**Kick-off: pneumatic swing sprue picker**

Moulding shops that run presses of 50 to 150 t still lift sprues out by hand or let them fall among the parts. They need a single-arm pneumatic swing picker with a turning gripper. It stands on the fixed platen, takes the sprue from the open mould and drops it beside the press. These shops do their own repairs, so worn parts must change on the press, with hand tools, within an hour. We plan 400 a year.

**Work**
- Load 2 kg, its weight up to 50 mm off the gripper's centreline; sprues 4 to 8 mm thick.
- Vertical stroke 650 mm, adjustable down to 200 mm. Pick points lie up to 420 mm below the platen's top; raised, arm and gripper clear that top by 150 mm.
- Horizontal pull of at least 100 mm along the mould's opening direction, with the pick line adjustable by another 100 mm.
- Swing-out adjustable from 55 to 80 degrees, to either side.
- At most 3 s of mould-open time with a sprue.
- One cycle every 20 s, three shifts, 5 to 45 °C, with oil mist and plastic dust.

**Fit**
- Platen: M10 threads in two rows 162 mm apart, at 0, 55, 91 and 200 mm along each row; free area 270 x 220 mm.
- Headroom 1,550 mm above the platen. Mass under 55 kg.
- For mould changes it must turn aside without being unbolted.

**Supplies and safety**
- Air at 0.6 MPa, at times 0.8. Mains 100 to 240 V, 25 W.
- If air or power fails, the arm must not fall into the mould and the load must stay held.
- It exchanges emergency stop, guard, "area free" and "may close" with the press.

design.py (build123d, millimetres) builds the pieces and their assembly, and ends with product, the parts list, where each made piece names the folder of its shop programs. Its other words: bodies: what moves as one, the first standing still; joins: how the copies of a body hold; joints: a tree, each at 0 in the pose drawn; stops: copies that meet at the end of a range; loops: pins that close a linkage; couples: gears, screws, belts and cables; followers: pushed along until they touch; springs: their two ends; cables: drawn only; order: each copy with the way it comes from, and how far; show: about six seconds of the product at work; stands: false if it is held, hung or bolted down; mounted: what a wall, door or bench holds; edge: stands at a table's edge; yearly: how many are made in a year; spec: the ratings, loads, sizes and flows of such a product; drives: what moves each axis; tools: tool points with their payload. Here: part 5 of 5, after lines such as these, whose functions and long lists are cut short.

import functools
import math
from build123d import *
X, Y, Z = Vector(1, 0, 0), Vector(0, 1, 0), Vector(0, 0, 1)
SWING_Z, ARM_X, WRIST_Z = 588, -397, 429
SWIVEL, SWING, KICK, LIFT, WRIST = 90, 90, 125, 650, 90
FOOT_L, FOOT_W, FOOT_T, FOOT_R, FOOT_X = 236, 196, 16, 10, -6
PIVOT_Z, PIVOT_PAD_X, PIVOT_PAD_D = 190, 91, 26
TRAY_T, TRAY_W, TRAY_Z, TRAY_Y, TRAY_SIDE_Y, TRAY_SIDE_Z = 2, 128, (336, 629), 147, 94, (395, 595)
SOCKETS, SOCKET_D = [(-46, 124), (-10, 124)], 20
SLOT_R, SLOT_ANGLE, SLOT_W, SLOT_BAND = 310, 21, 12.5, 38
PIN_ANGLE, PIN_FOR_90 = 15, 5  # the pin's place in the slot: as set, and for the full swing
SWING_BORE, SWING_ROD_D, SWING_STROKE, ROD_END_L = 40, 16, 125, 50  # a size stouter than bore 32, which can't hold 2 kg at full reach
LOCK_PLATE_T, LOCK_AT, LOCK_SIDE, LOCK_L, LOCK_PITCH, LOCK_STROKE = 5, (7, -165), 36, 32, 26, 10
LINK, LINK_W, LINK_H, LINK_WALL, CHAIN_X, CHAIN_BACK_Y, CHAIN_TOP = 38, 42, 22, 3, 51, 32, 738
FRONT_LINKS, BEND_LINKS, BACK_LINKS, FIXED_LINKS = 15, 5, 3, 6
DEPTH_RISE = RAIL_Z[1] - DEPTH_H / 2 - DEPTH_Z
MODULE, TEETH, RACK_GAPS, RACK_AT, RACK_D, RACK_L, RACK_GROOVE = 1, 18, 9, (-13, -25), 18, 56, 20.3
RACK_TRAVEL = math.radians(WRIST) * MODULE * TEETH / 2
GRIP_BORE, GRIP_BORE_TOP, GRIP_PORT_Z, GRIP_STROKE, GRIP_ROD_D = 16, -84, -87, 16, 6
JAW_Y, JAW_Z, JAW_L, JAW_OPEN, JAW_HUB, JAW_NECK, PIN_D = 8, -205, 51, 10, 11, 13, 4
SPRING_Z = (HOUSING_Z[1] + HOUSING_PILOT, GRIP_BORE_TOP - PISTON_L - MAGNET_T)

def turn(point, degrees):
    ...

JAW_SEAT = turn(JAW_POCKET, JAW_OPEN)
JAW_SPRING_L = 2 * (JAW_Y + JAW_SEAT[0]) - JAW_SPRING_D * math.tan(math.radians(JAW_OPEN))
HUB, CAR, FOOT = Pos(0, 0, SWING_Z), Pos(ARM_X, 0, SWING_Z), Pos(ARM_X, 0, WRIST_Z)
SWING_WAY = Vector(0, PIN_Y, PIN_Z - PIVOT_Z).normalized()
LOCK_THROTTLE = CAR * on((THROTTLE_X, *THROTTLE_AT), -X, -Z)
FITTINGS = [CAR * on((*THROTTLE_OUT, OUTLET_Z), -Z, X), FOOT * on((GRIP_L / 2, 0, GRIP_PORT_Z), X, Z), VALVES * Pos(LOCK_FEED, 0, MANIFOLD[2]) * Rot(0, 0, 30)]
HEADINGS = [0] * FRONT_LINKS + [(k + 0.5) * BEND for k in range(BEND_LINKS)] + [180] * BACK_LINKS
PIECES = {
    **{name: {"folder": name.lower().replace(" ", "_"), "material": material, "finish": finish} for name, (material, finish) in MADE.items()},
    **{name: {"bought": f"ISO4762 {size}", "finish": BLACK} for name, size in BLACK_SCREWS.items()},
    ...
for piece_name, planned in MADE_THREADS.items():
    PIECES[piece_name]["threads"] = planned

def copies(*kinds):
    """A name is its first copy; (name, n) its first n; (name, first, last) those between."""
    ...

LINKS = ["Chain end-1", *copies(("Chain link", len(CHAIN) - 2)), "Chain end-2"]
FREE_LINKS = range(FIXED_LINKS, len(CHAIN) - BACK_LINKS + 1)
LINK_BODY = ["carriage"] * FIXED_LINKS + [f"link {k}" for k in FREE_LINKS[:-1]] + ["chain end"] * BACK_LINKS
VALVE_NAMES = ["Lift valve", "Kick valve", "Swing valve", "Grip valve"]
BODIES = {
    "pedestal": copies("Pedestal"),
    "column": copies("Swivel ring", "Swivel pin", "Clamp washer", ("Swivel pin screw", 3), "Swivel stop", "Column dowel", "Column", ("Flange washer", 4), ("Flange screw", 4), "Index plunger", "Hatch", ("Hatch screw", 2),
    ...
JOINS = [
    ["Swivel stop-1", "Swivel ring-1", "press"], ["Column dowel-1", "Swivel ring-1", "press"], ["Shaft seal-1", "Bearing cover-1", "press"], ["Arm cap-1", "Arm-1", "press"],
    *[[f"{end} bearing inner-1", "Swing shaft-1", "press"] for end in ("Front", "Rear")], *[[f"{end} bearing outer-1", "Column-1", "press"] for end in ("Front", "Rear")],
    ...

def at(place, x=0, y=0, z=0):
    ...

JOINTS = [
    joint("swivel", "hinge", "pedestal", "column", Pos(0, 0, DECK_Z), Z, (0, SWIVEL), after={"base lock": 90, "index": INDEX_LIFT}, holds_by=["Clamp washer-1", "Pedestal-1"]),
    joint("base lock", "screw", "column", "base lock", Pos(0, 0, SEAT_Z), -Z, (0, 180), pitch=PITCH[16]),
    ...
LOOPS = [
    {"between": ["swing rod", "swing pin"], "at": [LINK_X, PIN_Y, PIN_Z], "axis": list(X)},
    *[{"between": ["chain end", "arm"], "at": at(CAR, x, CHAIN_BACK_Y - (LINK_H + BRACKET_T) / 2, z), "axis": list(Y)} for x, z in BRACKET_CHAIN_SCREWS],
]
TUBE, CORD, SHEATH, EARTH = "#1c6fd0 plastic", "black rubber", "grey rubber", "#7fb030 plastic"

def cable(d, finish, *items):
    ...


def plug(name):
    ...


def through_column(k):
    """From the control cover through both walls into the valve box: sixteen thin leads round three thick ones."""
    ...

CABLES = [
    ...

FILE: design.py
    cable(5, CORD, "column", plug("pendant"), ((26, -94, 440), (-0.3, 0, 1)), *through_column(18), (-4, 102, 372), ((*SOCKETS[1], TRAY_Z[0] + 16), -Z)),
]


def put(way, travel, *kinds, **more):
    return {"put": copies(*kinds), "from": [round(c, 4) for c in way], "travel": travel, **more}


def first(*kinds):
    return {"put": copies(*kinds)}


def built(name, way, travel, *steps):
    """A group that is built aside and then put in."""
    return [{"group": name, "steps": list(steps)}, {"put": [f"@{name}"], "from": [round(c, 4) for c in way], "travel": travel}]


def each(ways, travel, *names):
    """The first copy from the first way, the second from the second, and so on."""
    return [put(way, travel, *[(name, k, k) for name in names]) for k, way in enumerate(ways, 1)]


def tied(*kinds):
    return {"put": copies(*kinds), "in_place": "tied"}


SWING_SIDE = SWING_WAY.cross(X)
GRIPPER_STEPS = [
    first("Jaw housing"),
    *built("piston", Z, 40, first("Gripper piston"), put(Z, 20, "Piston seal"), put(-Z, 80, "Piston magnet"), put(-Z, 100, "Gripper spring")),
    put(-Z, 60, "Wedge"),
    put(Z, 90, "Gripper barrel"), put(-Z, 80, ("Housing screw", 2)),
    put(Y, 40, "Jaw"), put(-X, 40, "Jaw pin"), put(-Y, 30, "Jaw spring"), put(-Y, 40, ("Jaw", 2, 2)), put(-X, 40, ("Jaw pin", 2, 2)),
    put(Z, 30, "Gripper clamp"), put(Z, 40, ("Barrel screw", 2)), put(X, 20, ("Fitting", 2, 2)), put(-X, 20, "Grip switch"), put(-X, 20, "Grip switch screw"),
]
ARM_STEPS = [
    first("Arm"), put(Z, 20, "Arm cap"), put(X, 10, ("Slot bush", 2)), put(-X, 20, "Rail"), put(-X, 30, ("Rail screw", 16)),
    put(-Z, 20, "Foot plate"), put(-Z, 30, ("Foot plate screw", 2)), put(Z, 20, "Sensor flag"), put(Z, 20, ("Flag screw", 2)),
    *built("wrist", -Z, 20,
           first("Wrist body"), put(Z, 15, ("Wrist dowel", 2)), put(Z, 50, "Wrist bearing inner", "Wrist bearing outer"), *built("rack", -Y, 70, first("Rack piston"), *each((-Y, Y), 15, "Rack seal")),
           put(Z, 80, "Pinion shaft"), put(Z, 20, ("Wrist bearing inner", 2, 2), ("Wrist bearing outer", 2, 2)),
           put(-Y, 10, "Cap seal"), put(-Y, 10, "Wrist cap"), put(-Y, 20, ("Wrist cap screw", 4)), put(X, 15, ("Wrist throttle", 2)), put(-X, 10, "Grease plug")),
    put(Z, 30, ("Wrist screw", 4)), put(Z, 20, "Lift floating joint"),
    *built("gripper", -Z, 40, *GRIPPER_STEPS), put(Y, 30, "Gripper pinch screw"), put(-X, 20, "Gripper set screw"),
]
CARRIAGE_STEPS = [
    first("Carriage"), put(-X, 100, ("Ball bushing", 2)), put(-X, 20, ("Circlip", 2)), put(X, 20, ("Circlip", 3, 4)),
    put(X, 90, ("Guide block", 2)), put(-X, 20, ("Block screw", 8)), put(-X, 20, "Floating joint"), put(Z, 15, "Passage plug"),
    put(X, 110, "Forward absorber", "Forward plunger"), put(X, 110, "Forward absorber nut"),
    put(Z, 260, "Lift cylinder", "Lift rod"), put(-Z, 50, "Lift nose nut"), put(-Z, 30, "Lift rod nut"),
    put(-Z, 110, "Up absorber", "Up plunger"), put(-Z, 80, "Up absorber nut"),
    *built("down absorber", Z, 110, first("Down absorber", "Down plunger"), put(-Z, 70, "Down absorber nut")),
    put(-X, 20, "Lock throttle", "Lock banjo"), put(-Z, 6, "Fitting"),
    *built("arm", -Z, 920, *ARM_STEPS),
    *built("conduit plate", -X, 100, first("Conduit plate"), put(Z, 20, ("Carriage gland", 2)), put(-Z, 15, ("Carriage gland nut", 2))), put(Z, 20, ("Conduit plate screw", 2)),
    *each((-X, -X), 20, "Lift throttle", "Lift banjo"), tied(("Lift tie", 3)),
    put(Z, 560, "Depth stop"), put(-Y, 40, ("Depth stop screw", 2)),
    *built("lock", -Y, 30, first("Lock plate"), put(-Y, 20, "Lock cylinder", "Lock pin"), put(-Y, 40, ("Lock cylinder screw", 4)), put(-X, 15, "Lock elbow"),
           put(-Y, 20, "Arm sensor"), put(-Y, 20, ("Sensor screw", 2))), put(-Y, 20, ("Lock plate screw", 2)),
    put(-Y, 20, "Chain support"), put(-Y, 20, ("Support screw", 2)),
    *built("channel", -Y, 40, first("Chain channel"), put(-X, 10, ("Channel nut", 2))), put(X, 15, ("Channel screw", 2)),
    put(X, 20, "Chain bracket"), put(X, 15, ("Bracket screw", 2)), put(-Y, 10, "Window bush"),
    *[{"put": [link], "in_place": "threaded"} for link in LINKS],  # the chain comes snapped together, and is laid in as one
    put(-Y, 15, ("Lower chain screw", 4)), put(-Y, 15, ("Upper chain screw", 2)), tied(("Bundle tie", 2)),
]
ORDER = [
    first("Pedestal"),
    *built("swivel", Z, 40, first("Swivel ring"), put(-Z, 20, "Swivel stop"), put(Z, 20, "Column dowel"), put(Z, 40, "Swivel pin"), put(Z, 25, ("Swivel pin screw", 3))),
    put(-Z, 120, "Clamp washer"), put(-Z, 160, "Lock screw"),
    put(Z, 30, "Column"), put(Z, 20, ("Flange washer", 4)), put(Z, 45, ("Flange screw", 4)), put(Z, 45, "Index plunger", "Index pin"), put(-X, 10, "Hatch"), put(-X, 15, ("Hatch screw", 2)),
    *built("shaft", -X, 260, first("Swing shaft"), put(X, 250, "Front bearing inner", "Front bearing outer"), put(X, 230, "Bearing spacer"), put(Z, 15, "Root key")),
    put(X, 110, "Rear bearing inner", "Rear bearing outer"), put(X, 100, "Shaft nut"), put(-X, 80, "Bearing cover"), put(-X, 20, ("Bearing cover screw", 4)), put(-X, 70, "Shaft seal"),
    put(X, 90, "Lever sleeve"), put(-Z, 15, "Lever key"), put(X, 45, "Pivot stud"),
    *built("swing cylinder", X, 30, first("Swing cylinder", "Swing rod"), put(SWING_WAY, 30, "Swing rod nut"), put(SWING_WAY, 25, "Rod end"), put(SWING_SIDE, 15, ("Swing elbow", 2)),
           put(SWING_SIDE + X, 15, ("Swing switch", 2)), tied(("Switch tie", 2)), put(X, 25, ("Pivot stud", 2, 2)), put(-X, 10, ("Eye washer", 2, 2)), put(-X, 20, ("Eye screw", 2, 2))),
    put(X, 10, "Eye washer"), put(X, 20, "Eye screw"),
    put(X, 50, "Swing lever"), put(-Y, 50, "Lever screw"), put(X, 25, "Slot washer"), put(X, 25, "Slot nut"),
    put(-X, 65, "Root block"), put(-Y, 50, "Root screw"), put(-X, 40, ("Guide rod", 2)), put(X, 50, ("Inner rod screw", 2)),
    *built("rear stop", -X, 580, first("Rear stop"), put(-X, 20, "Striker")),
    *built("carriage", -X, 400, *CARRIAGE_STEPS),
    *built("kick cylinder", -X, 260, first("Cylinder mount"), put(-X, 100, "Kick cylinder", "Kick rod"), put(X, 80, "Kick nose nut"), put(X, 110, "Return absorber", "Return plunger"),
           put(X, 90, "Return absorber nut"), put(X, 30, "Kick rod nut"), *each((Z, Z), 20, "Kick throttle", "Kick banjo"), tied("Kick tie")),
    put(Z, 50, ("Clamp lever", 3)), put(-X, 130, "End plate"), put(-X, 40, ("Outer rod screw", 2)),
    *each((-Y, Y), 40, "Beam"), put(-Y, 30, ("Beam screw", 6)), put(Y, 30, ("Beam screw", 7, 12)),
    put(-Y, 15, ("Standoff", 4)), put(-Y, 15, "Board"), put(-Y, 15, ("Board screw", 4)), put(-Y, 15, "Power supply"), put(-Y, 15, ("Supply screw", 2)),
    put(-Y, 15, "Wire bush"), put(-Y, 10, "Earth washer"), put(-Y, 15, "Earth screw"),
    *built("control cover", -Y, 70, first("Control cover"), put(-Y, 35, "Rocker switch"), put(-Y, 40, "Stop button"), put(Y, 40, "Button nut"),
           put(Y, 70, ("Filter mat", 2)), put(Y, 70, "Fan"), put(Y, 30, ("Fan screw", 4)), put(Y, 70, "Mat guard"), put(Y, 30, ("Guard screw", 4)), put(Y, 70, "Buzzer"), put(-Y, 15, ("Buzzer screw", 2)), put(Y, 20, ("Buzzer nut", 2))),
    put(-Y, 20, ("Cover screw", 4)),
    *built("valve tray", Y, 30, first("Valve tray"), put(X, 10, ("Tray nut", 2)), put(-X, 10, ("Tray nut", 3, 4)),
           put(Z, 20, ("Box gland", 2)), put(-Z, 15, ("Box gland nut", 2)), *each((Z, Z), 15, "Swing throttle", "Swing banjo"), put(-Z, 15, ("Bulkhead", 2)),
           put(-Z, 25, "Press socket", "Pendant socket"), put(Z, 25, ("Socket nut", 2)), put(-Z, 10, ("Grommet", 2)), put(-Z, 20, "Earth stud"), put(Z, 15, ("Earth washer", 2, 2)), put(Z, 15, "Earth nut")),
    put(Y, 20, ("Tray screw", 4)), put(Y, 15, ("Wire bush", 2, 2)),
    *built("valves", Y, 100, first("Manifold"), put(Y, 15, *VALVE_NAMES), put(Y, 45, ("Valve screw", 8)), put(X, 15, "Supply elbow"), put(X, 15, ("Silencer", 2)), put(-X, 15, "Pressure switch"),
           put(Y, 50, ("Fitting", 3, 3))),
    put(Y, 50, ("Manifold screw", 4)), put(Y, 30, "Mains inlet"), put(Y, 15, ("Inlet screw", 2)),
    *built("air supply", Y, 20, first("Filter regulator"), put(X, 15, "Dump valve")), put(Y, 20, ("Filter screw", 2)),
    *built("valve cover", Y, 120, first("Valve cover"), put(Y, 15, "Cover stud"), put(-Y, 15, ("Earth washer", 3, 3)), put(-Y, 15, ("Earth nut", 2, 2))),
    put(-X, 15, ("Valve cover screw", 2)), put(X, 15, ("Valve cover screw", 3, 4)),
]

BAR, MOST_BAR = 6, 8  # working and highest pressure


def thrust(bore):
    return round(BAR / 10 * math.pi * bore ** 2 / 4)


def linkage(setting, length):
    """For a setting of the pin and a length of the swing cylinder: the angle at the hub, and the lever's arm."""
    base = SWING_Z - PIVOT_Z
    crank = math.dist(turn((SLOT_R, 0), setting), (base, 0))
    corner = math.acos((base ** 2 + crank ** 2 - length ** 2) / (2 * base * crank))
    return math.degrees(corner), base * crank * math.sin(corner) / length


DROP = math.floor(linkage(PIN_ANGLE, SLOT_R + SWING_STROKE)[0] - linkage(PIN_ANGLE, SLOT_R)[0])  # the swing that the pin gives as it is set


def drive(name, body, piston, force, speed, spring=0, **more):
    return {"joint": name, "by": copies(body, piston), "rated": round(force - spring), "peak": round(force * MOST_BAR / BAR - spring), "speed": speed, **more}


def step(seconds, move, swing=0, **more):
    return {"move": {"swing setting": 0, "swing": swing, **move}, "seconds": seconds, **more}


def stroke(start, end, swing=0):
    """The arm's travel; for each two pitches of it, one link rolls through the drag chain's bend."""
    steps, marks = [], sorted({start, end, *range(min(start, end), max(start, end), 2 * LINK)}, reverse=end < start)
    for before, lift in zip(marks, marks[1:]):
        rolled, part = divmod(lift, 2 * LINK)
        first, second = [HEADINGS[n:] + [180] * n for n in (rolled, rolled + 1)]
        turned_by = [a + (b - a) * part / (2 * LINK) - drawn for a, b, drawn in zip(first, second, HEADINGS)]
        crown = FRONT_LINKS + BEND_LINKS // 2 - min(before, lift) // (2 * LINK)
        bends = {LINK_BODY[k]: round(turned_by[k] - turned_by[k - 1], 1) for k in FREE_LINKS if abs(k - crown) not in (0, 3)}
        steps.append(step(0.1, {"lift": lift, **bends}, swing, steady=True))
    return steps


product = {
    "name": "Pneumatic swing sprue picker, 650 mm stroke",
    "yearly": 400,
    "pieces": PIECES,
    "bodies": BODIES,
    "joins": JOINS,
    "joints": JOINTS,
    "loops": LOOPS,
    "couples": [{"follows": "wrist", "drive": "rack", "ratio": WRIST / RACK_TRAVEL, "between": ["Pinion shaft-1", "Rack piston-1"]}],
    "followers": [
        {"joint": "return plunger", "between": ["Return plunger-1", "Carriage-1"], "toward": 1},
        {"joint": "forward plunger", "between": ["Forward plunger-1", "Striker-1"], "toward": 1},
        {"joint": "up plunger", "between": ["Up plunger-1", "Foot plate-1"], "toward": 1},
        {"joint": "down plunger", "between": ["Down plunger-1", "Depth stop-1"], "toward": 1},
        {"joint": "rear jaw", "between": ["Jaw-1", "Wedge-1"], "toward": -1},
        {"joint": "front jaw", "between": ["Jaw-2", "Wedge-1"], "toward": -1},
    ],
    "stops": [{"joint": "swivel", "at": end, "between": ["Swivel stop-1", "Pedestal-1"]} for end in (0, SWIVEL)],
    "springs": [
        {"copy": "Gripper spring-1", "from": ["gripper", at(FOOT, z=SPRING_Z[0])], "to": ["grip piston", at(FOOT, z=SPRING_Z[1])]},
        {"copy": "Jaw spring-1", "from": ["rear jaw", at(FOOT, 0, JAW_SPRING_L / 2, JAW_Z + JAW_SEAT[1])], "to": ["front jaw", at(FOOT, 0, -JAW_SPRING_L / 2, JAW_Z + JAW_SEAT[1])]},
    ],
    "drives": [
        # The torque at the end of the full swing, where the load is greatest; upright it is 26 N m at that setting and 78 as set
        drive("swing", "Swing cylinder", "Swing rod", thrust(SWING_BORE) * linkage(PIN_FOR_90, SLOT_R + SWING_STROKE)[1] / 1000, 110),
        drive("kick", "Kick cylinder", "Kick rod", thrust(20) - thrust(8), 500),
        drive("lift", "Lift cylinder", "Lift rod", thrust(25) - thrust(10), 1600),  # no brake: the valve's closed centre holds it in mid-stroke, the lock's pin when raised
        drive("lock", "Lock cylinder", "Lock pin", thrust(20) - thrust(10), 200, spring=85),  # switched by the dump valve
        drive("rack", "Wrist body", "Rack piston", thrust(RACK_D), 50),
        drive("grip", "Gripper barrel", "Gripper piston", thrust(GRIP_BORE), 160, spring=41),  # 57 N at each jaw on a 6 mm sprue
    ],
    "tools": [{"on": "Jaw housing-1", "at": at(FOOT, z=JAW_Z - JAW_L + 10), "payload_kg": 2}],  # the top speeds are for a sprue; with the full load the flow controls are closed down
    "cables": CABLES,
    "order": ORDER,
    "show": [
        step(0.5, {"depth stop": DEPTH_RISE, "lock": LOCK_STROKE}),
        *stroke(0, LIFT), step(0.3, {"kick": KICK}), step(0.2, {"grip": GRIP_STROKE - 6}), step(0.3, {"kick": 0}), *stroke(LIFT, 0),
        step(0.6, {"rack": RACK_TRAVEL}, DROP), *stroke(0, LIFT, DROP), step(0.2, {"grip": 0}, DROP), *stroke(LIFT, 0, DROP), step(0.6, {"rack": 0}),
    ],
    "stands": False,
    "mounted": ["Pedestal-1"],
    "edge": [-1, 0, FOOT_L / 2 - FOOT_X + 1],
    "spec": {
        "grams": 43000, "volts": 230, "watts": 25,
        "loads": [{"in": "Wrist body-1", "bar": MOST_BAR}, {"in": "Gripper barrel-1", "bar": MOST_BAR}, {"on": "Jaw housing-1", "newtons": 20, "way": [0, 0, -1]}],
        "flows": [{"of": "air", "bar": MOST_BAR, "in": at(LOCK_THROTTLE, z=-8), "out": at(FITTINGS[0], z=-6), "bore": 2.5}],
    },
}
